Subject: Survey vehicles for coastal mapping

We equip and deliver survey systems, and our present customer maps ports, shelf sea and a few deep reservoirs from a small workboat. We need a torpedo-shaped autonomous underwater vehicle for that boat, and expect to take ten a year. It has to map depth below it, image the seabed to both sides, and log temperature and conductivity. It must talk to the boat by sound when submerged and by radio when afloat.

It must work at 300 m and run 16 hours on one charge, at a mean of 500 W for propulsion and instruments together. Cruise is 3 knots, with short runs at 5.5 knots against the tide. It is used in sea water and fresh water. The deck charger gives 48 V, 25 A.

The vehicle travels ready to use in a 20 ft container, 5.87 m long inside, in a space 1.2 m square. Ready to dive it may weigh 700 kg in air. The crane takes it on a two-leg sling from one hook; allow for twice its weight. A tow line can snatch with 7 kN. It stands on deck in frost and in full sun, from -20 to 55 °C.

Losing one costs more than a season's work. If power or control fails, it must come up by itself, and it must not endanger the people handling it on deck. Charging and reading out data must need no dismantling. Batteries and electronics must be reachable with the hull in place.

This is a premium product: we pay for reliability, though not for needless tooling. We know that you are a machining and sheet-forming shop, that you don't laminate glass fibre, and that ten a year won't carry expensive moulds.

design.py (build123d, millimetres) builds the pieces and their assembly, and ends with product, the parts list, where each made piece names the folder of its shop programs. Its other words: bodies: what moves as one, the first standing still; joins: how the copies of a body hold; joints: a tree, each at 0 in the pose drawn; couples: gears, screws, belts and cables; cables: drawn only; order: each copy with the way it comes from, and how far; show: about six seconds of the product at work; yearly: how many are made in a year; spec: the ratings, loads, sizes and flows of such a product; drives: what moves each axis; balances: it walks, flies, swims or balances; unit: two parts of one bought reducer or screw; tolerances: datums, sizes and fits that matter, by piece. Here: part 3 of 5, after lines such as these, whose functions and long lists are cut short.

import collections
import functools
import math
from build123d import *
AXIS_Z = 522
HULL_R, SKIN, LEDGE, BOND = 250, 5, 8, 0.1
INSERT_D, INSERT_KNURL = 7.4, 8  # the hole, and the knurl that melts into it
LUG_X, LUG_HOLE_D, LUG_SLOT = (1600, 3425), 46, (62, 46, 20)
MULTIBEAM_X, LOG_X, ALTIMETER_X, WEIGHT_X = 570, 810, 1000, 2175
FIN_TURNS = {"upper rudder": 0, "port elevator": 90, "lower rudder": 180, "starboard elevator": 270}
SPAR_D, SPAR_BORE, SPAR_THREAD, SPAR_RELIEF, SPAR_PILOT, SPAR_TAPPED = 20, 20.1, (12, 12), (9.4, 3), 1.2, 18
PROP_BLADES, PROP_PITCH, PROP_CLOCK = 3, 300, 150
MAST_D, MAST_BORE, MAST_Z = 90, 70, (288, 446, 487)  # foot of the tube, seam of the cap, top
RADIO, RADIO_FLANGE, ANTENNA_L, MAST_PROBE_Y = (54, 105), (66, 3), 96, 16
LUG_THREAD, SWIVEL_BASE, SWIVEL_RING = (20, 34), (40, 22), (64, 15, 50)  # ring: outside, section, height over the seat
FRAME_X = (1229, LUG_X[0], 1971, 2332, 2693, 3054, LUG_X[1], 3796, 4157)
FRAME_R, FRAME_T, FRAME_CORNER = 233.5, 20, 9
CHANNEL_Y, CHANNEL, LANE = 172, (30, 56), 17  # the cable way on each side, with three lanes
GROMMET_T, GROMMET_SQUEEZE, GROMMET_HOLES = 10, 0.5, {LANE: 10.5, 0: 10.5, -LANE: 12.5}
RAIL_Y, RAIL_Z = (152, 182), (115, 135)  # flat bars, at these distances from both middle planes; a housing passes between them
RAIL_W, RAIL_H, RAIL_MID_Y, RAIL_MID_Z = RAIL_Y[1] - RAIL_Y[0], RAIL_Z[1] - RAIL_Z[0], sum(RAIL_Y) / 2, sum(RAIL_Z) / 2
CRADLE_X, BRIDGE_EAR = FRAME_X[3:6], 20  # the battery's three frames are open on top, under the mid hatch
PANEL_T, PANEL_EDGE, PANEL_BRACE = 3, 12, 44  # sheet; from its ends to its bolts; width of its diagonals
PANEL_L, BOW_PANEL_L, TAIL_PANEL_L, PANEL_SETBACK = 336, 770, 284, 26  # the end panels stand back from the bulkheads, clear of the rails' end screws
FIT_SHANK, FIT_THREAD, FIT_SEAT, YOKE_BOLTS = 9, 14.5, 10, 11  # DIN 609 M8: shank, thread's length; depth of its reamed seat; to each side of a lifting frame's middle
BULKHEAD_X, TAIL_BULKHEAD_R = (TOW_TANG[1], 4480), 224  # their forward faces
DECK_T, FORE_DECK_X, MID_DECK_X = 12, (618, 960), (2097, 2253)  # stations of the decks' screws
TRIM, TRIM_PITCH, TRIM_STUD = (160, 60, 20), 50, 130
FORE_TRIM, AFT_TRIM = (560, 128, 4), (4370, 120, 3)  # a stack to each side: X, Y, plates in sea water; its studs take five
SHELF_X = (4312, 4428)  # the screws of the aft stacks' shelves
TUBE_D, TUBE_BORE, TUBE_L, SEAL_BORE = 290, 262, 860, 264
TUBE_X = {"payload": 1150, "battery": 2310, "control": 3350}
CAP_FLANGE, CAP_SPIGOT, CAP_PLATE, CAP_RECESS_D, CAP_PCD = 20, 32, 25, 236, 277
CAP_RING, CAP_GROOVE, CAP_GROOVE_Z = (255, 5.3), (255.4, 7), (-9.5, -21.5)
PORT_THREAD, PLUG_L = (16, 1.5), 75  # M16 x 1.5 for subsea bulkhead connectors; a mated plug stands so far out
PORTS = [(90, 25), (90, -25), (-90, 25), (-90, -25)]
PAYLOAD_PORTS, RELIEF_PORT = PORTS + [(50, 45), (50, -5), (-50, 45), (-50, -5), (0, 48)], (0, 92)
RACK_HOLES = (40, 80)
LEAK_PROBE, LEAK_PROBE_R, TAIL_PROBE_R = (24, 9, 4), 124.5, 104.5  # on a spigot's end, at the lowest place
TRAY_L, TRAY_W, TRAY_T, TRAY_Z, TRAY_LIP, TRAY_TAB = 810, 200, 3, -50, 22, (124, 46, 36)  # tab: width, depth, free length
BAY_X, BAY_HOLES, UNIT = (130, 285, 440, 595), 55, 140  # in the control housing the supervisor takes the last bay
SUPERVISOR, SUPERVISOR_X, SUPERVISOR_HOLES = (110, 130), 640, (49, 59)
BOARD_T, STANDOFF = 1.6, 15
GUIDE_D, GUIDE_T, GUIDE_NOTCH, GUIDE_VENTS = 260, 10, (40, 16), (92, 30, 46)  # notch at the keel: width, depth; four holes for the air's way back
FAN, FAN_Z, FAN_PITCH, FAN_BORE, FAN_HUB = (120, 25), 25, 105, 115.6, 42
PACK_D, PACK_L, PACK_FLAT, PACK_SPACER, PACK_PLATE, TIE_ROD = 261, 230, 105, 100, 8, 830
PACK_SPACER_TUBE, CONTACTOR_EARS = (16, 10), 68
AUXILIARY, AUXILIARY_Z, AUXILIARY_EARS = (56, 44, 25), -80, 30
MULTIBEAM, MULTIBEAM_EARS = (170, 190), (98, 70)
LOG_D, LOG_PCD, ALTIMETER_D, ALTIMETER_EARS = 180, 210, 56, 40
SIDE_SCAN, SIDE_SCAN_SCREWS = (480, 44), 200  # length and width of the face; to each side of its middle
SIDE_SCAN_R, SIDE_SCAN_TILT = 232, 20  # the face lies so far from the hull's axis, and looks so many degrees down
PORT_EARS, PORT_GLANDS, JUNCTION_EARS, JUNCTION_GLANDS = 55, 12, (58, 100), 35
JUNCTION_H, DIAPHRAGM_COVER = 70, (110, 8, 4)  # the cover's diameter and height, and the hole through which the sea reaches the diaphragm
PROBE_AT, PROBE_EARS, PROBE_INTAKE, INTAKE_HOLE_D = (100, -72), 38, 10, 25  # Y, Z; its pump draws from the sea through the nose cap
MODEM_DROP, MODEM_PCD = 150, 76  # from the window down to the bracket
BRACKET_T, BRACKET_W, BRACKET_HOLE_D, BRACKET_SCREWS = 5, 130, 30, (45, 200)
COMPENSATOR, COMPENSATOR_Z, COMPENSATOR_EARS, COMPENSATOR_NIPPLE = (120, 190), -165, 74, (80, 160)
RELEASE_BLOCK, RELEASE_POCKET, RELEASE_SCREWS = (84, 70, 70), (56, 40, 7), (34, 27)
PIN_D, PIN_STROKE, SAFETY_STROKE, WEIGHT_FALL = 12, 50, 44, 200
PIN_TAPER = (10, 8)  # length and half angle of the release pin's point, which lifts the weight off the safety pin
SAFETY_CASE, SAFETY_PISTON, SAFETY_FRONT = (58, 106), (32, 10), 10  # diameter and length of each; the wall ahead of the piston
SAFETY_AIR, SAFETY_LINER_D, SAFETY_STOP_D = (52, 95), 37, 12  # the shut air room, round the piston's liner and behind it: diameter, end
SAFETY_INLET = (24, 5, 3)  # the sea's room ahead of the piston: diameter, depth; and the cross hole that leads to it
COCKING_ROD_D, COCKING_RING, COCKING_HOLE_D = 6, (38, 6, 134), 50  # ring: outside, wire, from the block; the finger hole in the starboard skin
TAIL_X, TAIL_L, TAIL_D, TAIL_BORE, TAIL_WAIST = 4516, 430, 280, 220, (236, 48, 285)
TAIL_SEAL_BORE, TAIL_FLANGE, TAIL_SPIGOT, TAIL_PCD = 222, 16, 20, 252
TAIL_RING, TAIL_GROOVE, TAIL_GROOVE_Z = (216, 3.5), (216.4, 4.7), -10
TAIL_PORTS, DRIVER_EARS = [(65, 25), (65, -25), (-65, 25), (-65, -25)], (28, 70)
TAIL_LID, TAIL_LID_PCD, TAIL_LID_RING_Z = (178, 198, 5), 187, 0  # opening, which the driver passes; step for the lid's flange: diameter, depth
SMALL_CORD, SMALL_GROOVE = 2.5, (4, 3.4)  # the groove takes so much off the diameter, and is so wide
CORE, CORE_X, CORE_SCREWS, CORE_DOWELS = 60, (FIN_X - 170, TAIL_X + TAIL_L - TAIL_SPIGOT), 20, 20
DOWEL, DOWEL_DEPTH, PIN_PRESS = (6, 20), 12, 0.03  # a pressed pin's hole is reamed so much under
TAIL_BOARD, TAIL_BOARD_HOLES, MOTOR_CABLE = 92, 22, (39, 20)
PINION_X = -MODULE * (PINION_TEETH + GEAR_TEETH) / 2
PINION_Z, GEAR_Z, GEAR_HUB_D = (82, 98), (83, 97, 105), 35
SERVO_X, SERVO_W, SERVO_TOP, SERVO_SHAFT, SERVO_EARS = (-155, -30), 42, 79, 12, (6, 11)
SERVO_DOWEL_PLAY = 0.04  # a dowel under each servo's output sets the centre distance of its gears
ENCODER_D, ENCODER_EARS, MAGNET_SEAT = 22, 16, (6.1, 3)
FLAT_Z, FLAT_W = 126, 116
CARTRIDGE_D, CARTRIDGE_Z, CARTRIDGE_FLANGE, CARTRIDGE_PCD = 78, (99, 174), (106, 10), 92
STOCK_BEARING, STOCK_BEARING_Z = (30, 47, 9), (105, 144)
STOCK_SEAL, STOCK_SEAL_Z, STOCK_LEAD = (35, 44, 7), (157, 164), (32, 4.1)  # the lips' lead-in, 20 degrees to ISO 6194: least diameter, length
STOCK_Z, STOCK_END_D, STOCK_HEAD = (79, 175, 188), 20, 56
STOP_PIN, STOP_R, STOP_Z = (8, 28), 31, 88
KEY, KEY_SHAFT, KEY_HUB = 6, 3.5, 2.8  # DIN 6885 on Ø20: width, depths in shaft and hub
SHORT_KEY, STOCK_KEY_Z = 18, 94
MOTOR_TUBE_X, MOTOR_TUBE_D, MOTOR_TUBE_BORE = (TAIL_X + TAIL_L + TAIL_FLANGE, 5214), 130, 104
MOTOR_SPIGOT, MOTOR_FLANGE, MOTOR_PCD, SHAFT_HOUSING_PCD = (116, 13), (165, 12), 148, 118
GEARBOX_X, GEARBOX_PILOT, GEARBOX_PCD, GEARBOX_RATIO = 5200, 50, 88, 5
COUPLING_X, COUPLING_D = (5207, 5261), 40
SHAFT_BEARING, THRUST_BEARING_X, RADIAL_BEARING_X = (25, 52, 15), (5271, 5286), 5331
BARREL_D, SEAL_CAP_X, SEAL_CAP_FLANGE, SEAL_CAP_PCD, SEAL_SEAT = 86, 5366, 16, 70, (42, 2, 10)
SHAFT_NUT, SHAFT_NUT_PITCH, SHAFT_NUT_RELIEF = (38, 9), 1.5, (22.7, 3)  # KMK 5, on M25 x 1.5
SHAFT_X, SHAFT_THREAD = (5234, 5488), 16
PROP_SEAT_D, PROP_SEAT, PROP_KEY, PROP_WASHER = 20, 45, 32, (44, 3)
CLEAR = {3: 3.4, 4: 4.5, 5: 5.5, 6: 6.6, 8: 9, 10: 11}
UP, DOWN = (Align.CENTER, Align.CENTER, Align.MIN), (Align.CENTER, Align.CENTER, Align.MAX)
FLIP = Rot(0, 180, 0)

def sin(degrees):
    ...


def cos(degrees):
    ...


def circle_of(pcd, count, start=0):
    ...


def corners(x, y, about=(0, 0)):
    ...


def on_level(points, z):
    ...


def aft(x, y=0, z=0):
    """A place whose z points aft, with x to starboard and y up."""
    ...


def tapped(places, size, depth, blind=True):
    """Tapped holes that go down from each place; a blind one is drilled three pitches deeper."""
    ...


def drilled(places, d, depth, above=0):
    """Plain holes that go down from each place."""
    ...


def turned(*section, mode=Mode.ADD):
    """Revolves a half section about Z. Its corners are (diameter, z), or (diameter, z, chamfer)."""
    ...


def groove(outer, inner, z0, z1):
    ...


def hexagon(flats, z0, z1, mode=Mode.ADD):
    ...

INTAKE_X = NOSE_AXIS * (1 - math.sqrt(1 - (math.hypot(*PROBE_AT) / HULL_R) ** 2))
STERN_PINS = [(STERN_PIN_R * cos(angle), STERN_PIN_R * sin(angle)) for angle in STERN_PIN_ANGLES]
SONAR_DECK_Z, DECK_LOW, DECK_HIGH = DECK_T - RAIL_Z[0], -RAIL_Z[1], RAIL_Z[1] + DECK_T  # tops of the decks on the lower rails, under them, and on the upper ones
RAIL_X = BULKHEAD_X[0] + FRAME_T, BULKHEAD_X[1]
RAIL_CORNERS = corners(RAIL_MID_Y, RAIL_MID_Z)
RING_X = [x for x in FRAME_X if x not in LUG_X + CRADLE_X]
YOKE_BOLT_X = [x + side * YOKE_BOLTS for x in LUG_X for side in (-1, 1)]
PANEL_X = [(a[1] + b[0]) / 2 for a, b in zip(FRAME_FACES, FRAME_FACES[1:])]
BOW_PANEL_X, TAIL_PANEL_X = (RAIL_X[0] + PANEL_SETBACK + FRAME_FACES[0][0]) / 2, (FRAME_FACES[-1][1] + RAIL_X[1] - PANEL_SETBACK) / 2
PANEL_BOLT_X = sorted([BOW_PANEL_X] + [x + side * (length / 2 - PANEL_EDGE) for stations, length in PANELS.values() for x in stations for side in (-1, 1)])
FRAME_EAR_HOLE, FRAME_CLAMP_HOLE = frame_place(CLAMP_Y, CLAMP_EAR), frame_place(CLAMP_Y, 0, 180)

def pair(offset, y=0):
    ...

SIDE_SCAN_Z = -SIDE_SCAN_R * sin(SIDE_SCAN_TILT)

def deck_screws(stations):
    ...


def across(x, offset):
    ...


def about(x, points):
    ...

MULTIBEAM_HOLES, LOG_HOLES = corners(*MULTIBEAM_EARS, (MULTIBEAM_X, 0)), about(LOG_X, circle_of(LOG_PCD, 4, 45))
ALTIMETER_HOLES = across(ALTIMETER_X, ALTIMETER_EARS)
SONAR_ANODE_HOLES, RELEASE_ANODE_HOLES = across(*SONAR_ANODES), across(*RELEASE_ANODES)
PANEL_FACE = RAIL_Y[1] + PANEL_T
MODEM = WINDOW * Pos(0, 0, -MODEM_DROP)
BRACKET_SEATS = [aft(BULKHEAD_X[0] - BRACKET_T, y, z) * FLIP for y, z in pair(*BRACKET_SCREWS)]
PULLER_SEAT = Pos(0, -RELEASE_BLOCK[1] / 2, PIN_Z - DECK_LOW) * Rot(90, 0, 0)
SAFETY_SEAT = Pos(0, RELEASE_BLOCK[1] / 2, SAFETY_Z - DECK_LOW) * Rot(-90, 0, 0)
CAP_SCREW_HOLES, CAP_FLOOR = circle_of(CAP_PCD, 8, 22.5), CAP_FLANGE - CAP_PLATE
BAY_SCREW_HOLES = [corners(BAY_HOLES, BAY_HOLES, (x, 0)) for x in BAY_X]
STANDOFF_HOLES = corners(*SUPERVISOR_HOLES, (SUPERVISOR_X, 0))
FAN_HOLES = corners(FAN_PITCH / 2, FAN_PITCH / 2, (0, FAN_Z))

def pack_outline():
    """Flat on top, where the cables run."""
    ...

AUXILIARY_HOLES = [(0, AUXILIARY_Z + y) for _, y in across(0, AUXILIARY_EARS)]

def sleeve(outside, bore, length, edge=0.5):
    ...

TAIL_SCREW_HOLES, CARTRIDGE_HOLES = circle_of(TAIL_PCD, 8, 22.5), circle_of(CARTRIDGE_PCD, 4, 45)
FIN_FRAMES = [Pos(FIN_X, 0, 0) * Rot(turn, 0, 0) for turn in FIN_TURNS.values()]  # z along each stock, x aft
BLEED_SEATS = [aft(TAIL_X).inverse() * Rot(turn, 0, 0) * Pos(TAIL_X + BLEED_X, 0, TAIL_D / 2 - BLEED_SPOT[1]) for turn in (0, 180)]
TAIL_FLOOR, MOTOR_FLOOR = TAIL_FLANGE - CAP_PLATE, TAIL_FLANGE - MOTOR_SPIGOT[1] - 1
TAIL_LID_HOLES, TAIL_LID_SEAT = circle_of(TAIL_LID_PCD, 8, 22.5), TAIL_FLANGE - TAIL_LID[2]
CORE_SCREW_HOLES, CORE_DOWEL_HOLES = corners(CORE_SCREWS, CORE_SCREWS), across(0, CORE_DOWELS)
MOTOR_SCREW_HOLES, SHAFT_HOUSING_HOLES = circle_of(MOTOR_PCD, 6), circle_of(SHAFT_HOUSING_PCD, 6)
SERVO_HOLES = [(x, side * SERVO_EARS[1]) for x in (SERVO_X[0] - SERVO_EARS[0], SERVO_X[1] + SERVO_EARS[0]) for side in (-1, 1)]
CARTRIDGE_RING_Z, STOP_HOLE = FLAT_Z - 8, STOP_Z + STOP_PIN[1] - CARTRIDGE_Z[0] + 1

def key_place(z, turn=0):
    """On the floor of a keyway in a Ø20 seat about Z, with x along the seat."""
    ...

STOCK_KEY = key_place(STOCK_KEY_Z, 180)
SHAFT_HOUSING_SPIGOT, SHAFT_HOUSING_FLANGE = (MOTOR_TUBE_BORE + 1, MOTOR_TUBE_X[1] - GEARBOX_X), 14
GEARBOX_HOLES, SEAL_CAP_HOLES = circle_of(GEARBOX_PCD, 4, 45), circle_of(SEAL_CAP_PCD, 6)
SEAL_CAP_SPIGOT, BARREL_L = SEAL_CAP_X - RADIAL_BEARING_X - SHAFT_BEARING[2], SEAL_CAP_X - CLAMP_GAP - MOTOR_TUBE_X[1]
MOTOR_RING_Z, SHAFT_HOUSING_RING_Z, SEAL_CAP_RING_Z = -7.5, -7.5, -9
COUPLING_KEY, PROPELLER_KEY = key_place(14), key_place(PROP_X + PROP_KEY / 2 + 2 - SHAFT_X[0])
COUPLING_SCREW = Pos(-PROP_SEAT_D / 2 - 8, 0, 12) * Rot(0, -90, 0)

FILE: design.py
@functools.cache
def sunk_screw(size, length):
    with BuildPart() as screw:
        turned((0, -length), (size, -length, 0.1 * size), (size, -0.62 * size), (2.24 * size, 0), (0, 0))
        hexagon(0.6 * size, -0.44 * size, 0, Mode.SUBTRACT)
    return screw.part


def set_screw(size, length):
    with BuildPart() as screw:
        turned((0, -length), (size, -length, 0.6), (size, 0), (0, 0))
        hexagon(size / 2, -size / 2, 0, Mode.SUBTRACT)
    return screw.part


def fit_bolt(length):
    """DIN 609 M8: its ground shank is a dowel."""
    with BuildPart() as bolt:
        turned((0, -length), (8, -length, 0.8), (8, FIT_THREAD - length), (FIT_SHANK, FIT_THREAD + 0.5 - length), (FIT_SHANK, 0), (0, 0))
        hexagon(13, 0, 5.3)
    return bolt.part


def threaded_rod(length):
    with BuildPart() as rod:
        turned((0, -length), (8, -length, 0.6), (8, 0, 0.6), (0, 0))
    return rod.part


def lock_nut(size, flats, body, height):
    with BuildPart() as nut:
        hexagon(flats, 0, body)
        turned((0, body), (0.94 * flats, body), (0.8 * flats, height), (0, height))
        drilled([Pos(0, 0, height)], size, height)
    return nut.part


def make_tip_nut():
    """DIN 1587 M12"""
    with BuildPart() as nut:
        hexagon(18, 0, 9.6)
        Cylinder(8.55, 15.45, align=UP)
        with Locations((0, 0, 15.45)):
            Sphere(8.54)
        drilled([FLIP], SPAR_THREAD[0], 15)
    return nut.part


def make_shaft_nut():
    """KMK 5, with four slots for a hook spanner."""
    d, width = SHAFT_NUT
    with BuildPart() as nut:
        turned((SHAFT_BEARING[0], 0, 0.5), (d, 0, 0.5), (d, width - 2), (32, width), (SHAFT_BEARING[0], width, 0.5))
        with PolarLocations(d / 2, 4):
            Box(4, 5, 2 * width, mode=Mode.SUBTRACT)
    return nut.part


def make_swivel_eye():
    """Its ring turns on the tightened bolt, into the line of the sling; drawn as one, with its origin on its seat"""
    (thread, length), (base_d, base), (ring_d, bar, height) = LUG_THREAD, SWIVEL_BASE, SWIVEL_RING
    with BuildPart() as eye:
        turned((0, -length), (thread, -length, 2), (thread, 0), (base_d, 0, 0.5), (base_d, base), (base_d - 10, base + 12), (0, base + 12))
        with Locations(Pos(0, 0, height) * Rot(90, 0, 0)):
            Torus((ring_d - bar) / 2, bar / 2)
        hexagon(12, base + 4, base + 16, Mode.SUBTRACT)
    return eye.part


def make_fan_frame():
    """Its outlet is on z = 0."""
    side, depth = FAN
    with BuildPart() as frame:
        with BuildSketch(Plane.XY, Plane.XY.offset(depth - 4)):
            RectangleRounded(side, side, 6)
        extrude(amount=4)
        Cylinder(side / 2 - 0.2, depth, align=UP)
        Cylinder(FAN_BORE / 2, depth, align=UP, mode=Mode.SUBTRACT)
        Cylinder(FAN_HUB / 2, 3.4, align=UP)
        for turn in (0, 90):
            Box(FAN_BORE + 1, 4.4, 3.4, rotation=(0, 0, turn), align=UP)
        drilled(on_level(corners(FAN_PITCH / 2, FAN_PITCH / 2), depth), 4.3, depth)
    return frame.part


def make_fan_rotor():
    low, high = 3.8, FAN[1] - 0.5
    with BuildPart() as rotor:
        with Locations((0, 0, (low + high) / 2)):
            Cylinder(FAN_HUB / 2, high - low)
            with PolarLocations(36, 7):
                Box(36, 26, 1.6, rotation=(40, 0, 0))
    return rotor.part


def pin(d, length, edge=0.6):
    with BuildPart() as piece:
        turned((0, 0), (d, 0, edge), (d, length, edge), (0, length))
    return piece.part


def o_ring(bore, cord):
    with BuildPart() as piece:
        Torus((bore + cord) / 2, cord / 2)
    return piece.part


O_RINGS = {"Housing O-ring": CAP_RING, "Tail O-ring": TAIL_RING}
for name, bore in (("Cartridge", CARTRIDGE_D), ("Motor tube", MOTOR_SPIGOT[0]), ("Shaft housing", SHAFT_HOUSING_SPIGOT[0]), ("Seal cap", SHAFT_BEARING[1]), ("Mast", MAST_BORE), ("Tail lid", TAIL_LID[0])):
    O_RINGS[f"{name} O-ring"] = (round(bore - 2 * SMALL_CORD), SMALL_CORD)


def make_insert():
    """Drawn as it sits, at the size of its hole."""
    with BuildPart() as insert:
        turned((5, 0), (INSERT_D, 0), (INSERT_D, -LEDGE, 0.5), (5, -LEDGE))
    return insert.part


def parallel_key(length):
    with BuildPart() as key:
        with BuildSketch():
            SlotOverall(length, KEY)
        extrude(amount=KEY)
    return key.part


def bearing_rings(bore, outside, width):
    between = bore + 0.32 * (outside - bore)
    return sleeve(between, bore, width, 0.3), sleeve(outside, between + 0.4, width, 0.3)


SHAFT_CLIPS = {12: (1, 3.3, 1.8, 1.7, 3.4, 11.5, 3.3), 20: (1.2, 4, 2.6, 2, 4, 19, 3.6)}  # DIN 471
BORE_CLIP = (1.75, 6.4, 4.4, 2.5, 49.5, 7.3)  # DIN 472, for a bore of 47


def shaft_circlip(thickness, lug, width, hole, lug_width, groove_d, gap):
    inner, across_ = groove_d / 2, gap / 2 + lug_width / 2
    with BuildPart() as clip:
        with BuildSketch() as flat:
            with Locations((0, 0.2 * width)):
                Circle(inner + 0.8 * width)
            with Locations(*pair(across_, -0.6 * inner)):
                Rectangle(lug_width, inner + lug, align=(Align.CENTER, Align.MAX))
            Circle(inner + lug, mode=Mode.INTERSECT)
            Circle(inner, mode=Mode.SUBTRACT)
            Rectangle(gap, inner + 2 * lug, align=(Align.CENTER, Align.MAX), mode=Mode.SUBTRACT)
            fillet(flat.vertices(), 0.15 * width)
            with Locations(*pair(across_, -math.sqrt((inner + lug - hole) ** 2 - across_**2))):
                Circle(hole / 2, mode=Mode.SUBTRACT)
        extrude(amount=thickness)
    return clip.part


def bore_circlip(thickness, lug, width, hole, groove_d, gap):
    outer = groove_d / 2
    reach, across_ = outer - lug + hole, gap / 2 + hole
    turn = math.degrees(math.asin(across_ / reach))
    with BuildPart() as clip:
        with BuildSketch() as flat:
            Circle(outer + width)
            with Locations((0, -0.2 * width)):
                Circle(outer - 0.8 * width, mode=Mode.SUBTRACT)
            with Locations(Rot(0, 0, turn) * Pos(-gap / 4, -outer)):
                Rectangle(2 * hole + gap / 2, 2 * lug)
            mirror(about=Plane.YZ)
            Circle(outer, mode=Mode.INTERSECT)
            Rectangle(gap, 2 * outer, align=(Align.CENTER, Align.MAX), mode=Mode.SUBTRACT)
            fillet(flat.vertices(), 0.2 * width)
            with Locations(*pair(across_, -reach * cos(turn))):
                Circle(hole / 2, mode=Mode.SUBTRACT)
        extrude(amount=thickness)
    return clip.part


def make_stock_seal():
    """The open side, with the spring, faces +z."""
    shaft, outside, width = STOCK_SEAL
    with BuildPart() as seal:
        turned((outside, 0, 0.4), (outside, width), (outside - 2.6, width), (outside - 2.6, 2), (shaft + 3.6, 2), (shaft + 4, width - 0.4), (shaft + 2, width - 0.4), (shaft, 5), (shaft, 4.6), (shaft + 2, 2), (shaft + 2, 0))
    return seal.part


def make_face_seal_head():
    """Spring, bellows and carbon ring, which turn with the shaft."""
    length, grip = SEAL_CAP_SPIGOT + SEAL_SEAT[1], SHAFT_BEARING[0] - 0.6
    with BuildPart() as head:
        turned((grip, 0), (33, 0), (33, 2), (39, 2), (39, length - 4), (33, length - 4), (33, length), (27, length), (27, 10), (grip, 10))
    return head.part


def make_standoff():
    """M3, male and female."""
    with BuildPart() as standoff:
        hexagon(5.5, 0, STANDOFF)
        Cylinder(1.5, 6, align=DOWN)
        drilled([Pos(0, 0, STANDOFF)], 3, 8)
    return standoff.part


def make_spacer_post():
    """M3, female at both ends."""
    with BuildPart() as post:
        hexagon(5.5, 0, STANDOFF)
        drilled([Pos(0, 0, STANDOFF)], 3, STANDOFF)
    return post.part


# ==== Bought units


def port_stud():
    Cylinder(PORT_THREAD[0] / 2, CAP_PLATE, align=DOWN)


def gland(place, d=16, length=15):
    with Locations(place):
        Cylinder(d / 2, length, align=UP)


def ears(points, size, thickness, z=0):
    drilled(on_level(points, z + thickness), CLEAR[size], thickness)


def make_connector():
    with BuildPart() as connector:
        port_stud()
        Cylinder(6, CAP_PLATE + 8, align=DOWN)
        hexagon(24, 0, 10)
        Cylinder(10, 26, align=UP)
    return connector.part


def make_cable_plug():
    """With its locking sleeve; it has the connector's origin."""
    with BuildPart() as plug:
        turned((20, 12), (27, 12), (27, 36, 2), (22, 36), (22, 55), (15, PLUG_L), (0, PLUG_L), (0, 26), (20, 26))
    return plug.part


def make_vent_plug():
    with BuildPart() as plug:
        port_stud()
        hexagon(22, 0, 9)
    return plug.part


def make_relief_valve():
    with BuildPart() as valve:
        port_stud()
        hexagon(22, 0, 9)
        Cylinder(10, 24, align=UP)
    return valve.part


def make_leak_probe():
    with BuildPart() as probe:
        Box(*LEAK_PROBE, align=UP)
    return probe.part


def make_depth_sensor():
    with BuildPart() as sensor:
        port_stud()
        Cylinder(6, CAP_PLATE + 8, align=DOWN)
        hexagon(24, 0, 12)
        Cylinder(11, 55, align=UP)
        drilled([Pos(0, 0, 55)], 4, 6)
    return sensor.part


def make_hose_nipple():
    with BuildPart() as nipple:
        port_stud()
        hexagon(22, 0, 9)
        Cylinder(6, 36, align=UP)
        drilled([Pos(0, 0, 36)], 6, 36 + CAP_PLATE)
    return nipple.part


def make_anode():
    with BuildPart() as anode:
        turned((CLEAR[8], 0), (50, 0), (46, 22, 2), (16, 22), (16, 12), (CLEAR[8], 12))
    return anode.part


def tray_unit(height):
    """A case with four tapped holes underneath and a socket strip on top."""
    with BuildPart() as case:
        with BuildSketch():
            RectangleRounded(UNIT, UNIT, 6)
        extrude(amount=height - 8)
        Box(24, UNIT - 30, height, align=UP)
        tapped([FLIP * place for place in on_level(corners(BAY_HOLES, BAY_HOLES), 0)], 5, 11, blind=False)
    return case.part


def make_battery_pack():
    with BuildPart() as pack:
        extrude(pack_outline(), amount=PACK_L)
        with Locations((0, PACK_FLAT, PACK_L / 2)):
            Box(20, 32, 30)
    return pack.part


def make_contactor():
    with BuildPart() as unit:
        Box(110, 60, 55, align=UP)
        Box(2 * CONTACTOR_EARS + 16, 30, 4, align=UP)
        ears(pair(CONTACTOR_EARS), 5, 4)
    return unit.part


def make_auxiliary_converter():
    with BuildPart() as unit:
        Box(*AUXILIARY, align=UP)
        Box(30, 2 * AUXILIARY_EARS + 14, 4, align=UP)
        ears(across(0, AUXILIARY_EARS), 5, 4)
    return unit.part


def make_multibeam():
    with BuildPart() as head:
        with BuildSketch(Plane.XY.offset(-105)):
            RectangleRounded(*MULTIBEAM, 12)
        extrude(amount=165)
        with BuildSketch():
            RectangleRounded(2 * MULTIBEAM_EARS[0] + 24, MULTIBEAM[1], 12)
        extrude(amount=10)
        ears(corners(*MULTIBEAM_EARS), 6, 10)
        gland(Pos(0, 0, 60))
    return head.part


def make_navigator():
    """Inertial unit over a Doppler log with four slanted transducers."""
    with BuildPart() as unit:
        turned((0, -112), (50, -112), (LOG_D, -88), (LOG_D, 0), (LOG_PCD + 26, 0), (LOG_PCD + 26, 10), (LOG_D, 10), (LOG_D, 175, 8), (0, 175))
        with Locations(*[Rot(0, 0, 45 + 90 * k) * Pos(55, 0, -98) * Rot(0, -20, 0) for k in range(4)]):
            Cylinder(28, 10)
        ears(circle_of(LOG_PCD, 4, 45), 6, 10)
        gland(aft(LOG_D / 2 - 2, 0, 148), length=17)
    return unit.part


def flanged_probe(d, below, above, spread):
    with BuildPart() as probe:
        turned((0, -below), (d, -below, 2), (d, above, 2), (0, above))
        with BuildSketch():
            SlotCenterToCenter(2 * spread, 24, rotation=90)
        extrude(amount=10)
        ears(across(0, spread), 6, 10)
        gland(Pos(0, 0, above))
    return probe.part


def make_altimeter():
    return flanged_probe(ALTIMETER_D, 125, 20, ALTIMETER_EARS)


def make_water_probe():
    """Its intake ends in the nose cap's wall."""
    body = flanged_probe(50, 230, 12, PROBE_EARS)
    with BuildPart() as probe:
        add(body)
        reach = RAIL_X[0] - INTAKE_X - 3
        Cylinder(PROBE_INTAKE / 2, reach, align=DOWN)
        drilled([Pos(0, 0, -reach) * FLIP], PROBE_INTAKE - 3, 20)
    return probe.part


def make_side_scan():
    """A wedge whose face lies close behind the skin and square to it, so that the long, flat rays cross the wall head-on.
    Its origin is on its back, with y up and z outboard."""
    (length, width), out = SIDE_SCAN, SIDE_SCAN_R * cos(SIDE_SCAN_TILT) - PANEL_FACE
    half, lean = width / 2 * cos(SIDE_SCAN_TILT), width / 2 * sin(SIDE_SCAN_TILT)
    with BuildPart() as array:
        with BuildSketch(Plane.YZ):
            Polygon((-half, 0), (half, 0), (half, out + lean), (-half, out - lean), align=None)
        extrude(amount=length / 2, both=True)
        tapped([FLIP * place for place in on_level(pair(SIDE_SCAN_SCREWS), 0)], 6, 16, blind=False)
        gland(FLIP)
    return array.part


def make_modem():
    with BuildPart() as modem:
        turned((0, -20), (16, -20), (16, 0), (100, 0, 2), (100, 85), (92, 85), (92, MODEM_DROP - 22, 10), (0, MODEM_DROP - 22))
        tapped([FLIP * place for place in on_level(circle_of(MODEM_PCD, 4, 45), 0)], 6, 13, blind=False)
    return modem.part


def make_service_port():
    with BuildPart() as port:
        turned((0, -22), (44, -22), (44, 0), (86, 0), (86, 88, 3), (70, 88), (70, 78), (0, 78))
        with BuildSketch():
            SlotCenterToCenter(2 * PORT_EARS, 24, rotation=90)
        extrude(amount=10)
        ears(across(0, PORT_EARS), 6, 10)
    return port.part


def make_junction_box():
    """A diaphragm under the cover on its lid keeps the oil at the sea's pressure."""
    cover_d, cover, port_d = DIAPHRAGM_COVER
    with BuildPart() as box:
        with BuildSketch():
            RectangleRounded(2 * JUNCTION_EARS[0] + 24, 170, 15)
        extrude(amount=JUNCTION_H)
        Cylinder(cover_d / 2, JUNCTION_H + cover, align=UP)
        drilled([aft(cover_d / 2, 0, JUNCTION_H + cover / 2)], port_d, cover_d + 1, above=1)
        with BuildSketch():
            RectangleRounded(2 * JUNCTION_EARS[0] + 24, 2 * JUNCTION_EARS[1] + 24, 12)
        extrude(amount=10)
        ears(corners(*JUNCTION_EARS), 6, 10)
        for place in on_level(corners(JUNCTION_GLANDS, JUNCTION_GLANDS), 0):
            gland(place * FLIP, 24, 22)
    return box.part

def make_compensator():
    with BuildPart() as unit:
        turned((0, 0), (COMPENSATOR[0], 0), (*COMPENSATOR, 6), (0, COMPENSATOR[1]))
        gland(Pos(0, 0, COMPENSATOR_NIPPLE[1]) * Rot(-90, 0, 0), 12, COMPENSATOR_NIPPLE[0])
        with BuildSketch():
            SlotCenterToCenter(2 * COMPENSATOR_EARS, 26)
        extrude(amount=10)
        ears(pair(COMPENSATOR_EARS), 8, 10)
    return unit.part


def make_radio_unit():
    """Hangs in the mast's foot by its flange, which is its origin."""
    (d, length), (flange_d, flange) = RADIO, RADIO_FLANGE
    with BuildPart() as radio:
        turned((0, -length), (d, -length, 2), (d, 0), (flange_d, 0), (flange_d, flange), (0, flange))
    return radio.part


def make_antenna():
    """Stands on the radio unit, over its coaxial lead."""
    with BuildPart() as antenna:
        turned((40, 0), (60, 0), (60, 40), (44, 48), (44, ANTENNA_L, 8), (0, ANTENNA_L), (0, 30), (40, 30))
    return antenna.part


def make_pin_puller():
    """Its nose screws into the release block, along -z."""
    with BuildPart() as case:
        turned((PIN_D + 0.2, -14), (20, -14), (20, 0), (50, 0, 1), (50, 105, 3), (14, 105), (14, 118), (0, 118), (0, 81), (PIN_D + 0.2, 81))
    return case.part


def make_release_pin():
    """At switch-on its point wedges the weight up by 1 mm, off the safety pin. Home, its full diameter bears in both cheeks."""
    (taper, angle), tip = PIN_TAPER, 1 - RELEASE_BLOCK[1]
    with BuildPart() as rod:
        turned((0, tip), (PIN_D - 2 * taper * math.tan(math.radians(angle)), tip, 0.5), (PIN_D, tip + taper), (PIN_D, 81 - PIN_STROKE), (0, 81 - PIN_STROKE))
    return rod.part


def make_safety_cylinder():
    """Its nose screws into the release block, along -z. The sea presses on the front of its piston, against a spring and a large room of air."""
    (d, length), (bore, piston), (air_d, air_end), (inlet_d, inlet, port_d) = SAFETY_CASE, SAFETY_PISTON, SAFETY_AIR, SAFETY_INLET
    front, end, gland_d = SAFETY_FRONT, SAFETY_FRONT + piston + SAFETY_STROKE, COCKING_ROD_D + 0.2
    with BuildPart() as case:
        air = [(SAFETY_STOP_D, end), (SAFETY_STOP_D, air_end), (air_d, air_end), (air_d, front), (SAFETY_LINER_D, front), (SAFETY_LINER_D, end)]
        sea = [(inlet_d, front), (inlet_d, front - inlet), (PIN_D + 0.2, front - inlet)]
        turned((PIN_D + 0.2, -14), (20, -14), (20, 0), (d, 0, 1), (d, length, 3), (gland_d, length), (gland_d, end), *air, (bore + 0.2, end), (bore + 0.2, front), *sea)
        drilled([Pos(0, d / 2, front - port_d) * Rot(-90, 0, 0)], port_d, d + 1, above=1)
        with Locations(*on_level(pair(d / 2), length)):
            Box(d - 46, d, 8, align=DOWN, mode=Mode.SUBTRACT)  # spanner flats
    return case.part


def make_safety_pin():
    """Its tail rod ends in a ring. Pulled by that, through the hole in the starboard skin, it lets the weight on or off in air;
    let go, it springs home, so it can't be left cocked."""
    (bore, piston), (ring_d, wire, reach), tip = SAFETY_PISTON, COCKING_RING, 5 - RELEASE_BLOCK[1]
    front, rod_end = SAFETY_FRONT, reach - (ring_d - wire) / 2
    with BuildPart() as rod:
        turned((0, tip), (PIN_D, tip, 2), (PIN_D, front), (bore, front), (bore, front + piston), (COCKING_ROD_D, front + piston), (COCKING_ROD_D, rod_end - 8), (wire + 4, rod_end - 8), (wire + 4, rod_end + 1), (0, rod_end + 1))
        with Locations(Pos(0, 0, reach) * Rot(90, 0, 0)):
            Torus((ring_d - wire) / 2, wire / 2)
    return rod.part


def make_motor_driver():
    with BuildPart() as driver:
        Box(80, 120, 45, align=UP)
        Box(80, 2 * DRIVER_EARS[1] + 16, 6, align=UP)
        ears(corners(*DRIVER_EARS), 5, 6)
    return driver.part


def make_fin_servo():
    x0, x1 = SERVO_X
    with BuildPart() as case:
        with BuildSketch(Plane.XY.offset(CORE / 2)):
            with Locations(((x0 + x1) / 2, 0)):
                RectangleRounded(x1 - x0, SERVO_W, 5)
        extrude(amount=SERVO_TOP - CORE / 2)
        with Locations(((x0 + x1) / 2, 0, CORE / 2)):
            Box(x1 - x0 + 4 * SERVO_EARS[0], SERVO_W - 8, 6, align=UP)
        ears(SERVO_HOLES, 5, 6, CORE / 2)
        drilled([Pos(PINION_X, 0, SERVO_TOP)], 20.1, 20)
        drilled([Pos(PINION_X, 0, CORE / 2) * FLIP], DOWEL[0] + SERVO_DOWEL_PLAY, DOWEL_DEPTH)
    return case.part


def make_servo_output():
    """With its key and a groove for a circlip."""
    low, high = PINION_Z
    with BuildPart() as shaft:
        turned((0, SERVO_TOP - 19.9), (20, SERVO_TOP - 19.9), (20, low), (SERVO_SHAFT - 0.02, low), (SERVO_SHAFT - 0.02, high + 3, 0.5), (0, high + 3))
        groove(20, 11.5, high, high + 1.1)
        with Locations((SERVO_SHAFT / 2, 0, (low + high) / 2)):
            Box(3, 4, high - low - 2)
    return shaft.part


def make_encoder():
    """Reads the magnet in the stock's end."""
    with BuildPart() as encoder:
        turned((0, CORE / 2), (ENCODER_D, CORE / 2), (ENCODER_D, STOCK_Z[0] - 1.5, 1), (0, STOCK_Z[0] - 1.5))
        with BuildSketch(Plane.XY.offset(CORE / 2)):
            SlotCenterToCenter(2 * ENCODER_EARS, 10, rotation=90)
        extrude(amount=5)
        ears(across(0, ENCODER_EARS), 4, 5, CORE / 2)
    return encoder.part


def make_gearbox():
    """This and the next three are one unit, with its origin on the mounting face."""
    with BuildPart() as case:
        turned((25, 4), (GEARBOX_PILOT - 0.02, 4, 0.5), (GEARBOX_PILOT - 0.02, 0), (98, 0), (98, -8), (76, -8), (76, -70), (60, -70), (60, -20), (25, -20))
        Box(78, 78, 200, mode=Mode.INTERSECT)
        ears(GEARBOX_HOLES, 5, 8, -8)
    return case.part


def make_gearbox_output():
    seat, end = COUPLING_X[0] - GEARBOX_X, SHAFT_X[0] - GEARBOX_X - 2
    with BuildPart() as carrier:
        turned((0, -50), (58, -50), (58, -20.1), (24.9, -20.1), (24.9, seat), (PROP_SEAT_D - 0.02, seat), (PROP_SEAT_D - 0.02, end, 0.5), (0, end))
        with Locations(key_place((seat + end) / 2)):
            add(parallel_key(SHORT_KEY))
    return carrier.part


def make_motor():
    with BuildPart() as stator:
        turned((12.1, -70), (76, -70), (76, -180, 3), (0, -180), (0, -174), (12.1, -174), (12.1, -162), (47, -162), (47, -82), (12.1, -82))
    return stator.part


def make_motor_rotor():
    with BuildPart() as rotor:
        turned((0, -173.9), (12, -173.9), (12, -160), (46, -160), (46, -84), (12, -84), (12, -68), (16, -68), (16, -50.5), (0, -50.5))
    return rotor.part


# ==== Where each copy stands, from the hull's axis, in the order of assembly

HULL = Pos(0, 0, AXIS_Z)
PLACES, BODIES, JOINS, GROUPS = collections.defaultdict(list), collections.defaultdict(list), [], []
LOCKED = "Thread lock screw"  # bought with a patch of thread lock, where it clamps only sheet
AHEAD, ASTERN, STARBOARD, PORT, ABOVE, BELOW = (-1, 0, 0), (1, 0, 0), (0, 1, 0), (0, -1, 0), (0, 0, 1), (0, 0, -1)


def short(vector):
    return [round(v, 4) + 0 for v in vector]


def along(place, way=ABOVE):
    """A direction of a place, as the hull sees it."""
    return short((place * Pos(*way)).position - place.position)


def last(piece):
    return f"{piece}-{len(PLACES[piece])}"


def copy(piece, place, body=None, **joins):
    """Adds a copy and gives its name; glue="Main skin" joins it to the latest copy of that piece."""
    PLACES[piece].append(place)
    if body:
        BODIES[body].append(last(piece))
    JOINS.extend([last(piece), last(other), how] for how, others in joins.items() for other in others.split(", "))
    return last(piece)


def put(names, way, travel, **more):
    return [{"put": names, "from": short(way), "travel": travel, **more}]


def first(piece, *places, body=None):
    return [{"put": [copy(piece, place, body) for place in places]}]


def fit(piece, places, travel, way=ABOVE, body=None, **joins):
    """Each copy comes in along a direction of its own place; those that come the same way share a step."""
    steps = collections.defaultdict(list)
    for place in places if isinstance(places, list) else [places]:
        steps[tuple(along(place, way))].append(copy(piece, place, body, **joins))
    return [step for direction, names in steps.items() for step in put(names, direction, travel)]


def screws(size, length, places, kind="Screw", travel=None):
    return fit(f"{kind} M{size}x{length}", places, travel or length + 5)


def on(place, points, z):
    return [place * spot for spot in on_level(points, z)]


def group(name, *steps):
    GROUPS.append({"group": name, "steps": sum(steps, [])})
    return [f"@{name}"]


def with_rings(piece, place, ring_, *levels, way=BELOW):
    """A piece with its O-rings."""
    # They are only stretched into their grooves
    return first(piece, place) + sum((fit(f"{ring_} O-ring", place * Pos(0, 0, z), 45, way, press=piece) for z in levels), [])


def by_way(steps, *moves):
    """The same steps, where the way out goes on round a corner."""
    return [{"put": step["put"], "path": [short(Vector(step["from"]) * step["travel"]), *map(short, moves)]} for step in steps]


def bearing(kind, place, travel, way, body, **joins):
    rings = [copy(f"{kind} inner ring", place, body), copy(f"{kind} outer ring", place, **joins)]
    return put(rings, along(place, way), travel)


# ---- Pressure housings

# All three are opened with hull, stern and fins in place, by the ways that they go in. The battery housing is hoisted through the mid hatch
# once its three bridges are off, and the control rack is drawn into its bay. With the mast deck off, the payload rack follows bow and sonar deck out through the nose.
CAPS = {kind: aft(x) * FLIP for kind, x in TUBE_X.items()}
TRAY = Plane((0, TRAY_Z, CAP_FLOOR), x_dir=(0, 0, -1), z_dir=(0, 1, 0)).location
UNIT_HEIGHT = {"Converter": 40, "Computer": 70, "Backup battery": 85, "Sonar processor": 100, "Ethernet switch": 45}
TRAY_UNITS = {"payload": ("Converter", "Sonar processor", "Computer", "Ethernet switch"), "control": ("Converter", "Computer", "Backup battery")}
PACK_Z = [CAP_FLOOR - PACK_SPACER - PACK_PLATE - PACK_L * k for k in range(4)]  # the faces of three packs
CONNECTED = {"payload": (PAYLOAD_PORTS, []), "battery": (PORTS[::2], PORTS[3:]), "control": (PORTS[:3], []), "tail": (TAIL_PORTS[1:2], TAIL_PORTS[3:])}  # plain, and for propulsion


def anodes(places):
    # The metal is left bare under each anode and under the screws of the chassis, so that all of it is bonded to them;
    # stainless threads go into aluminium with a barrier paste
    return fit("Anode", places, 30) + screws(8, 25, [place * Pos(0, 0, 12) for place in places])


def leak_probe(piece, cap, spigot=CAP_SPIGOT, radius=LEAK_PROBE_R):
    return fit("Leak probe", cap * Pos(0, -radius, -spigot) * FLIP, 20, glue=piece)


def fittings(kind, cap, flange):
    """The connectors and the anode of a cap."""
    plain, power = (on(cap, ports, flange) for ports in CONNECTED[kind])
    return fit("Connector", plain, 40) + fit("Power connector", power, 40) + anodes([cap * Pos(0, 0, flange)])


def plugs(kind, cap, flange):
    plain, power = (on(cap, ports, flange) for ports in CONNECTED[kind])
    return fit("Cable plug", plain, 25) + fit("Power plug", power, 25)


def nuts(cap, points, z):
    """Washers and locknuts, on a face that looks away from the cap."""
    places = on(cap, points, z - 1.6)
    return fit("Washer M8", places, 20, BELOW) + fit("Locknut M8", [place * FLIP for place in places], 20)


def loaded_tray(kind, cap):
    tray = cap * TRAY
    steps = first("Tray", tray)
    for unit, x, points in zip(TRAY_UNITS[kind], BAY_X, BAY_SCREW_HOLES):
        steps += fit(unit, tray * Pos(x, 0, 0), 30) + screws(5, 12, [place * FLIP for place in on(tray, points, -TRAY_T)], LOCKED)
    if kind == "control":
        steps += fit("Spacer post", on(tray, STANDOFF_HOLES, 0), 20) + screws(3, 8, [place * FLIP for place in on(tray, STANDOFF_HOLES, -TRAY_T)])
        steps += fit("Supervisor board", tray * Pos(SUPERVISOR_X, 0, STANDOFF), 40) + screws(3, 8, on(tray, STANDOFF_HOLES, STANDOFF + BOARD_T))
    tab_holes, end = pair(RACK_HOLES[0], -RACK_HOLES[1]), CAP_FLOOR - TRAY_L
    steps = put(group(f"{kind} tray", steps), along(cap, BELOW), 60)
    steps += by_way(screws(8, 16, [place * FLIP for place in on(cap, tab_holes, CAP_FLOOR - TRAY_T)], LOCKED, 45), (0, 0, -100))
    fan = cap * Pos(0, FAN_Z, end)
    disc = first("Guide disc", cap * Pos(0, 0, end - GUIDE_T)) + put([copy("Fan frame", fan), copy("Fan rotor", fan)], along(cap), 30) + screws(4, 35, on(cap, FAN_HOLES, end + FAN[1]))
    steps += put(group(f"{kind} fan", disc), along(cap, BELOW), 40) + by_way(screws(8, 25, on(cap, tab_holes, end + TRAY_T)), (0, 0, -100))
    return steps + nuts(cap, tab_holes, end - GUIDE_T)


def battery_stack(cap):
    rods, floor = corners(*RACK_HOLES), CAP_FLOOR - PACK_SPACER
    units = first("Pack plate", cap * Pos(0, 0, PACK_Z[0])) + fit("Contactor", cap * Pos(0, 0, floor), 30) + fit("Auxiliary converter", cap * Pos(0, AUXILIARY_Z, floor), 30)
    plate_ = group("pack plate", units, screws(5, 10, on(cap, pair(CONTACTOR_EARS) + AUXILIARY_HOLES, floor + 4), LOCKED))
    steps = fit("Tie rod", on(cap, rods, CAP_FLOOR + 14), 50, BELOW) + fit("Pack spacer", on(cap, rods, floor), TIE_ROD, BELOW) + put(plate_, along(cap, BELOW), TIE_ROD)
    for z in PACK_Z[1:]:
        steps += fit("Battery pack", cap * Pos(0, 0, z), TIE_ROD, BELOW)
    return steps + nuts(cap, rods, PACK_Z[-1])


def rack(kind):
    """A connector cap, with all that it carries."""
    cap, piece = CAPS[kind], "Payload cap" if kind == "payload" else "Port cap"
    steps = with_rings(piece, cap, "Housing", *CAP_GROOVE_Z) + fittings(kind, cap, CAP_FLANGE) + leak_probe(piece, cap)
    steps += fit("Relief valve", on(cap, [RELIEF_PORT], CAP_FLANGE), 40)
    if kind == "battery":
        steps += fit("Vent plug", on(cap, PORTS[1:2], CAP_FLANGE), 40) + battery_stack(cap)
    elif kind == "control":
        steps += fit("Depth sensor", on(cap, PORTS[3:], CAP_FLANGE), 40) + loaded_tray(kind, cap)
    else:
        steps += loaded_tray(kind, cap)
    return group(f"{kind} rack", steps)


def cap_screws(cap):
    return screws(6, 35, on(cap, CAP_SCREW_HOLES, CAP_FLANGE))


def housing(kind):
    """A tube with its liners, shut at its aft end."""
    far = aft(TUBE_X[kind] + TUBE_L)
    steps = first("Housing tube", aft(TUBE_X[kind]))
    steps += fit("Clamp liner", [Pos(x, 0, 0) for x in FRAME_X if 0 < x - TUBE_X[kind] < TUBE_L], TUBE_L, AHEAD, glue="Housing tube")
    lid = group(f"{kind} lid", with_rings("Plain cap", far, "Housing", *CAP_GROOVE_Z), leak_probe("Plain cap", far))
    return steps + put(lid, ASTERN, 50) + cap_screws(far)


# ---- Tail

SERVO_PLATE, TAIL_CAP, CORE_PLACE = aft(TAIL_X + TAIL_L), aft(TAIL_X) * FLIP, aft(CORE_X[0])
TAIL_OIL = TAIL_PORTS[::2]


def turning(x):
    """A place on the shaft line, turned as the propeller stands."""
    return aft(x) * Rot(0, 0, PROP_CLOCK)


def servo_core():
    steps = first("Servo core", CORE_PLACE) + fit("Dowel pin", on(CORE_PLACE, CORE_DOWEL_HOLES, CORE_X[1] - CORE_X[0] - DOWEL[1] / 2), 20, press="Servo core")
    for fin, frame in zip(FIN_TURNS, FIN_FRAMES):
        axle, body = frame * Pos(PINION_X, 0, 0), f"{fin} pinion"
        steps += fit("Dowel pin", axle * Pos(0, 0, (CORE - DOWEL[1]) / 2), 20, press="Servo core")
        steps += put([copy("Fin servo", frame), copy("Servo output", axle, body)], along(frame), 40) + screws(5, 16, on(frame, SERVO_HOLES, CORE / 2 + 6))
        steps += fit("Pinion", axle, 30, body=body) + fit("Circlip 12", axle * Pos(0, 0, PINION_Z[1]), 15, body=body, snap="Servo output")
        steps += fit("Encoder", frame, 80) + screws(4, 12, on(frame, across(0, ENCODER_EARS), CORE / 2 + 5))
    front, posts = CORE_PLACE * FLIP, corners(TAIL_BOARD_HOLES, TAIL_BOARD_HOLES)
    steps += fit("Standoff", on(front, posts, 0), 15) + fit("Tail board", front * Pos(0, 0, STANDOFF), 30) + screws(3, 8, on(front, posts, STANDOFF + BOARD_T))
    plate_ = with_rings("Servo plate", SERVO_PLATE, "Tail", TAIL_GROOVE_Z)
    return group("servo plate", plate_, put(group("servo core", steps), AHEAD, 30), screws(6, 35, on(SERVO_PLATE, CORE_SCREW_HOLES, MOTOR_FLOOR)))


def cartridge(fin, frame):
    level = lambda z: frame * Pos(0, 0, z)
    steps = with_rings("Cartridge", frame, "Cartridge", CARTRIDGE_RING_Z)
    steps += fit("Stock seal", level(STOCK_SEAL_Z[1]), 80, BELOW, press="Cartridge") + fit("Stock seal", level(STOCK_SEAL_Z[1]) * FLIP, 80, press="Cartridge")
    steps += fit("Stop pin", frame * Pos(STOP_R, 0, STOP_Z), 20, BELOW, press="Cartridge") + fit("Stock", frame, 100, body=fin)
    steps += bearing("Stock bearing", level(STOCK_BEARING_Z[1]), 85, BELOW, fin, press="Cartridge") + fit("Stock sleeve", level(STOCK_BEARING_Z[0] + STOCK_BEARING[2]), 75, BELOW, fin)
    steps += bearing("Stock bearing", level(STOCK_BEARING_Z[0]), 45, BELOW, fin, press="Cartridge")
    steps += fit("Circlip 47", level(STOCK_BEARING_Z[0] - BORE_CLIP[0]), 35, BELOW, snap="Cartridge")
    steps += [{"put": [copy("Short key", frame * STOCK_KEY, fin)], "path": [along(frame, (-4, 0, 0)), along(frame, (0, 0, -35))]}]
    steps += fit("Stock gear", frame, 35, BELOW, fin) + fit("Circlip 20", level(GEAR_Z[0] - 1.2), 15, BELOW, fin, snap="Stock") + fit("Magnet", level(STOCK_Z[0]), 10, BELOW, fin, glue="Stock")
    return put(group(f"{fin} cartridge", steps), along(frame), 80) + screws(5, 20, on(frame, CARTRIDGE_HOLES, FLAT_Z + CARTRIDGE_FLANGE[1]))


def shaft_line():
    shaft, barrel, cap, face = turning(SHAFT_X[0]), aft(MOTOR_TUBE_X[1]), aft(SEAL_CAP_X), aft(GEARBOX_X)
    unit = [copy("Gearbox", face), copy("Gearbox output", turning(GEARBOX_X), "propeller"), copy("Motor", face), copy("Motor rotor", face, "motor rotor")]
    motor = [{"put": unit}] + fit("Coupling", turning(COUPLING_X[0]), 40, body="propeller") + fit("Set screw", turning(COUPLING_X[0]) * COUPLING_SCREW, 15, body="propeller")
    axle = first("Propeller shaft", shaft, body="propeller")
    for x in THRUST_BEARING_X[::-1]:
        axle += bearing("Thrust bearing", aft(x), 80, BELOW, "propeller")
    axle += fit("Shaft nut", aft(THRUST_BEARING_X[0] - SHAFT_NUT[1]), 50, BELOW, "propeller") + fit("Short key", shaft * COUPLING_KEY, 20, body="propeller")
    seal, seat = with_rings("Seal cap", cap, "Seal cap", SEAL_CAP_RING_Z), cap * Pos(0, 0, SEAL_SEAT[1])
    seal += put([copy("Face seal seat", seat), copy("Face seal cup", seat, press="Seal cap")], AHEAD, 40)
    steps = with_rings("Shaft housing", barrel, "Shaft housing", SHAFT_HOUSING_RING_Z)
    steps += put(group("gear motor", motor), AHEAD, 80) + screws(5, 20, [place * FLIP for place in on(face, GEARBOX_HOLES, -8)]) + put(group("propeller shaft", axle), ASTERN, 150)
    steps += fit("Bearing spacer", aft(THRUST_BEARING_X[1] + SHAFT_BEARING[2]), 190) + bearing("Radial bearing", aft(RADIAL_BEARING_X), 160, ABOVE, "propeller")
    steps += fit("Face seal head", aft(RADIAL_BEARING_X + SHAFT_BEARING[2]), 140, body="propeller", press="Propeller shaft")
    return group("shaft line", steps, put(group("seal cap", seal), ASTERN, 140), screws(5, 20, on(cap, SEAL_CAP_HOLES, SEAL_CAP_FLANGE - 6)))


def tail():
    tube, inside = aft(MOTOR_TUBE_X[0]), TAIL_CAP * Pos(0, 0, TAIL_FLOOR) * FLIP
    steps = first("Tail housing", aft(TAIL_X)) + put(servo_core(), ASTERN, 270) + screws(8, 35, on(SERVO_PLATE, TAIL_SCREW_HOLES, TAIL_FLANGE))
    for fin, frame in zip(FIN_TURNS, FIN_FRAMES):
        steps += cartridge(fin, frame)
    steps += put(group("motor tube", with_rings("Motor tube", tube, "Motor tube", MOTOR_RING_Z)), ASTERN, 40)
    steps += screws(6, 25, on(tube, MOTOR_SCREW_HOLES, MOTOR_FLANGE[1]))
    steps += put(shaft_line(), ASTERN, 210) + screws(6, 25, on(aft(MOTOR_TUBE_X[1]), SHAFT_HOUSING_HOLES, SHAFT_HOUSING_FLANGE))
    lid = with_rings("Tail lid", TAIL_CAP, "Tail lid", TAIL_LID_RING_Z) + fittings("tail", TAIL_CAP, TAIL_FLANGE)
    lid += fit("Vent plug", on(TAIL_CAP, TAIL_OIL[:1], TAIL_FLANGE), 40) + fit("Hose nipple", on(TAIL_CAP, TAIL_OIL[1:], TAIL_FLANGE), 40)
    lid += fit("Motor driver", inside, 30) + screws(5, 16, on(inside, corners(*DRIVER_EARS), 6))
    cap = with_rings("Tail port cap", TAIL_CAP, "Tail", TAIL_GROOVE_Z) + leak_probe("Tail port cap", TAIL_CAP, TAIL_SPIGOT, TAIL_PROBE_R)
    cap += put(group("tail lid", lid), AHEAD, 80) + screws(4, 12, on(TAIL_CAP, TAIL_LID_HOLES, TAIL_FLANGE))
    steps += put(group("tail port cap", cap), AHEAD, 80)
    bulkhead = first("Tail bulkhead", aft(BULKHEAD_X[1])) + fit("Stern pin", on(aft(BULKHEAD_X[1]), STERN_PINS, 0), 30, press="Tail bulkhead")
    steps += put(group("tail bulkhead", bulkhead), AHEAD, 80)
    steps += fit("Vent plug", [aft(TAIL_X) * seat for seat in BLEED_SEATS], 40)
    steps += fit("Tail block", [aft(TAIL_X + sum(TAIL_WAIST[1:]) / 2) * Rot(0, 0, turn) for turn in (0, 180)], 150, STARBOARD, glue="Tail housing")
    front = aft(BULKHEAD_X[1]) * FLIP
    steps += screws(8, 55, on(front, TAIL_SCREW_HOLES, 0)) + fit("Compensator", front * Pos(0, COMPENSATOR_Z), 30)
    return group("tail", steps, screws(8, 25, on(front, pair(COMPENSATOR_EARS, COMPENSATOR_Z), 10)), plugs("tail", TAIL_CAP, TAIL_FLANGE))


# ---- Chassis

RELEASE = Pos(WEIGHT_X, 0, DECK_LOW)
PROBE = aft(RAIL_X[0], *PROBE_AT) * Rot(0, 0, 90)
FOAM_X = [x for x in PANEL_X if abs(x - WEIGHT_X) > PANEL_L / 2]
SIDES = [Rot(90, 0, 0), Rot(0, 0, 180) * Rot(90, 0, 0)]  # port and starboard, with y up and z outboard


def rails(level):
    """The upper (level 1) or the lower (level -1) pair."""
    return [Pos(0, side * RAIL_MID_Y, level * RAIL_MID_Z) * Rot(90 - 90 * side, 0, 0) for side in (-1, 1)]


def on_rails(stations, level):
    """On top of the upper rails, or under the lower ones."""
    return [Pos(x, y, level * RAIL_Z[1]) * (FLIP if level < 0 else Pos()) for x, y in deck_screws(stations)]


def rail_screws(stations, level):
    return fit("Fit bolt M8x40", on_rails(YOKE_BOLT_X, level), 45) + screws(8, 35, on_rails(stations, level))


def frame_halves(turn, way):
    halves = lambda stations: [aft(x) * Rot(0, 0, turn) for x in stations]
    return fit("Frame half", halves(RING_X), 300, way) + fit("Lifting yoke", halves(LUG_X), 300, way)


def trim_stack(stack, side, z):
    x, y, plates = stack
    studs, top = about(x, pair(TRIM_PITCH / 2, side * y)), z + plates * TRIM[2]
    steps = fit("Trim stud", on_level(studs, z - DECK_T + TRIM_STUD), 20)
    for k in range(plates):
        steps += fit("Trim weight", Pos(x, side * y, z + k * TRIM[2]), TRIM_STUD)
    return steps + fit("Washer M8", on_level(studs, top), TRIM_STUD) + fit("Locknut M8", on_level(studs, top + 1.6), TRIM_STUD)


def sonar_deck():
    deck = Pos(0, 0, SONAR_DECK_Z)
    steps = first("Sonar deck", deck * Pos(0, 0, -DECK_T))
    for unit, x in (("Multibeam head", MULTIBEAM_X), ("Navigator", LOG_X), ("Altimeter", ALTIMETER_X)):
        steps += fit(unit, deck * Pos(x, 0, 0), 130)
    steps += screws(6, 20, on(deck, MULTIBEAM_HOLES + LOG_HOLES + ALTIMETER_HOLES, 10)) + anodes(on(deck, SONAR_ANODE_HOLES, 0))
    return group("sonar deck", steps, *(trim_stack(FORE_TRIM, side, SONAR_DECK_Z) for side in (-1, 1)))


def release_deck():
    steps = first("Release deck", Pos(0, 0, DECK_LOW - DECK_T)) + fit("Release block", RELEASE, 30) + screws(6, 80, on(RELEASE, corners(*RELEASE_SCREWS), RELEASE_BLOCK[2]))
    steps += put([copy("Pin puller", RELEASE * PULLER_SEAT), copy("Release pin", RELEASE * PULLER_SEAT, "release pin")], PORT, 140)
    return group("release deck", steps, anodes(on_level(RELEASE_ANODE_HOLES, DECK_LOW)))


def lower_decks():
    steps = by_way(put(release_deck(), STARBOARD, 5), (0, 0, -150))
    steps += put([copy("Safety cylinder", RELEASE * SAFETY_SEAT), copy("Safety pin", RELEASE * SAFETY_SEAT, "safety pin")], STARBOARD, 140)
    for name, side in (("port", -1), ("starboard", 1)):
        shelf = first("Trim shelf", Pos(AFT_TRIM[0], 0, DECK_LOW - DECK_T) * Rot(0, 0, 90 - 90 * side))
        steps += put(group(f"{name} trim", shelf, trim_stack(AFT_TRIM, side, DECK_LOW)), BELOW, 150)
    return steps + screws(8, 35, on_level(deck_screws(MID_DECK_X + SHELF_X), -RAIL_Z[0]))


def side_panels():
    steps = []
    for name, side in zip(("port", "starboard"), SIDES):
        level = lambda x, out: Pos(x, 0, 0) * side * Pos(0, 0, out)
        array = level(BOW_PANEL_X, PANEL_FACE) * Pos(0, SIDE_SCAN_Z)
        scanner = first("Bow panel", level(BOW_PANEL_X, RAIL_Y[1])) + fit("Side-scan array", array, 30)
        scanner += fit("Bow block", level(BOW_PANEL_X, 0), 30, glue="Bow panel")
        scanner += screws(6, 16, [place * FLIP for place in on(array, pair(SIDE_SCAN_SCREWS), -PANEL_T)], LOCKED)
        steps += put(group(f"{name} bow panel", scanner), along(side), 80)
        for k, x in enumerate(FOAM_X, 1):
            flank = first("Shear panel", level(x, RAIL_Y[1])) + fit("Flank block", level(x, 0), 30, glue="Shear panel")
            steps += put(group(f"{name} flank {k}", flank), along(side), 80)
        steps += fit("Shear panel", [level(x, RAIL_Y[1]) for x in PANEL_X if x not in FOAM_X], 80) + fit("Tail panel", level(TAIL_PANEL_X, RAIL_Y[1]), 80)
        steps += fit("Fit bolt M8x25", [place for x in PANEL_BOLT_X for place in on(level(x, PANEL_FACE), across(0, RAIL_MID_Z), 0)], 30)
    return steps


def upper_deck(deck, stations, unit, x, points):
    top = Pos(0, 0, DECK_HIGH)
    steps = first(deck, top * Pos(0, 0, -DECK_T)) + fit(unit, top * Pos(x, 0, 0), 40) + screws(6, 20, on(top, points, 10))
    return put(group(deck.lower(), steps), ABOVE, 200) + screws(8, 25, on(top, deck_screws(stations), 0))


def bow():
    steps = first("Fore bulkhead", aft(BULKHEAD_X[0])) + fit("Water probe", PROBE, 380) + screws(6, 25, on(PROBE, across(0, PROBE_EARS), 10))
    steps += put([copy("Nose bracket", MODEM)], AHEAD, 40) + screws(8, 20, BRACKET_SEATS, LOCKED)
    return group("bow", steps, fit("Modem", MODEM, 40), screws(6, 16, [place * FLIP for place in on(MODEM, circle_of(MODEM_PCD, 4, 45), -BRACKET_T)], LOCKED))


def chassis():
    steps = first("Rail", *rails(-1)) + frame_halves(180, PORT) + fit("Cradle", [aft(x) for x in CRADLE_X], 300, STARBOARD)
    steps += rail_screws([*RING_X, *CRADLE_X], -1) + lower_decks()
    steps += fit("Buoyancy block", [aft(x) * Rot(0, 0, 180) for x in FOAM_X], 300, PORT)
    for kind in TRAY_UNITS:
        steps += put(group(f"{kind} housing", housing(kind)), ABOVE, 300)
    grommets = lambda stations: [aft(x - GROMMET_T / 2, y) for x in stations for y in (-CHANNEL_Y, CHANNEL_Y)]
    steps += fit("Grommet", grommets([*RING_X, *LUG_X]), 60, STARBOARD)
    for place in grommets(CRADLE_X):
        steps += put([copy("Grommet", place)], PORT if place.position.Y > 0 else STARBOARD, 60)
    steps += frame_halves(0, STARBOARD) + screws(10, 80, [aft(x) * Rot(0, 0, turn) * FRAME_EAR_HOLE for turn in (0, 180) for x in (*RING_X, *LUG_X)])
    steps += fit("Buoyancy block", [aft(x) for x in FOAM_X if not CRADLE_X[0] < x < LUG_X[1]], 300, STARBOARD)
    steps += put([copy("Rail", place) for place in rails(1)], ABOVE, 150) + rail_screws(RING_X, 1) + side_panels()
    return steps + put(tail(), ASTERN, 200) + screws(10, 40, on(aft(BULKHEAD_X[1]), RAIL_CORNERS, FRAME_T))
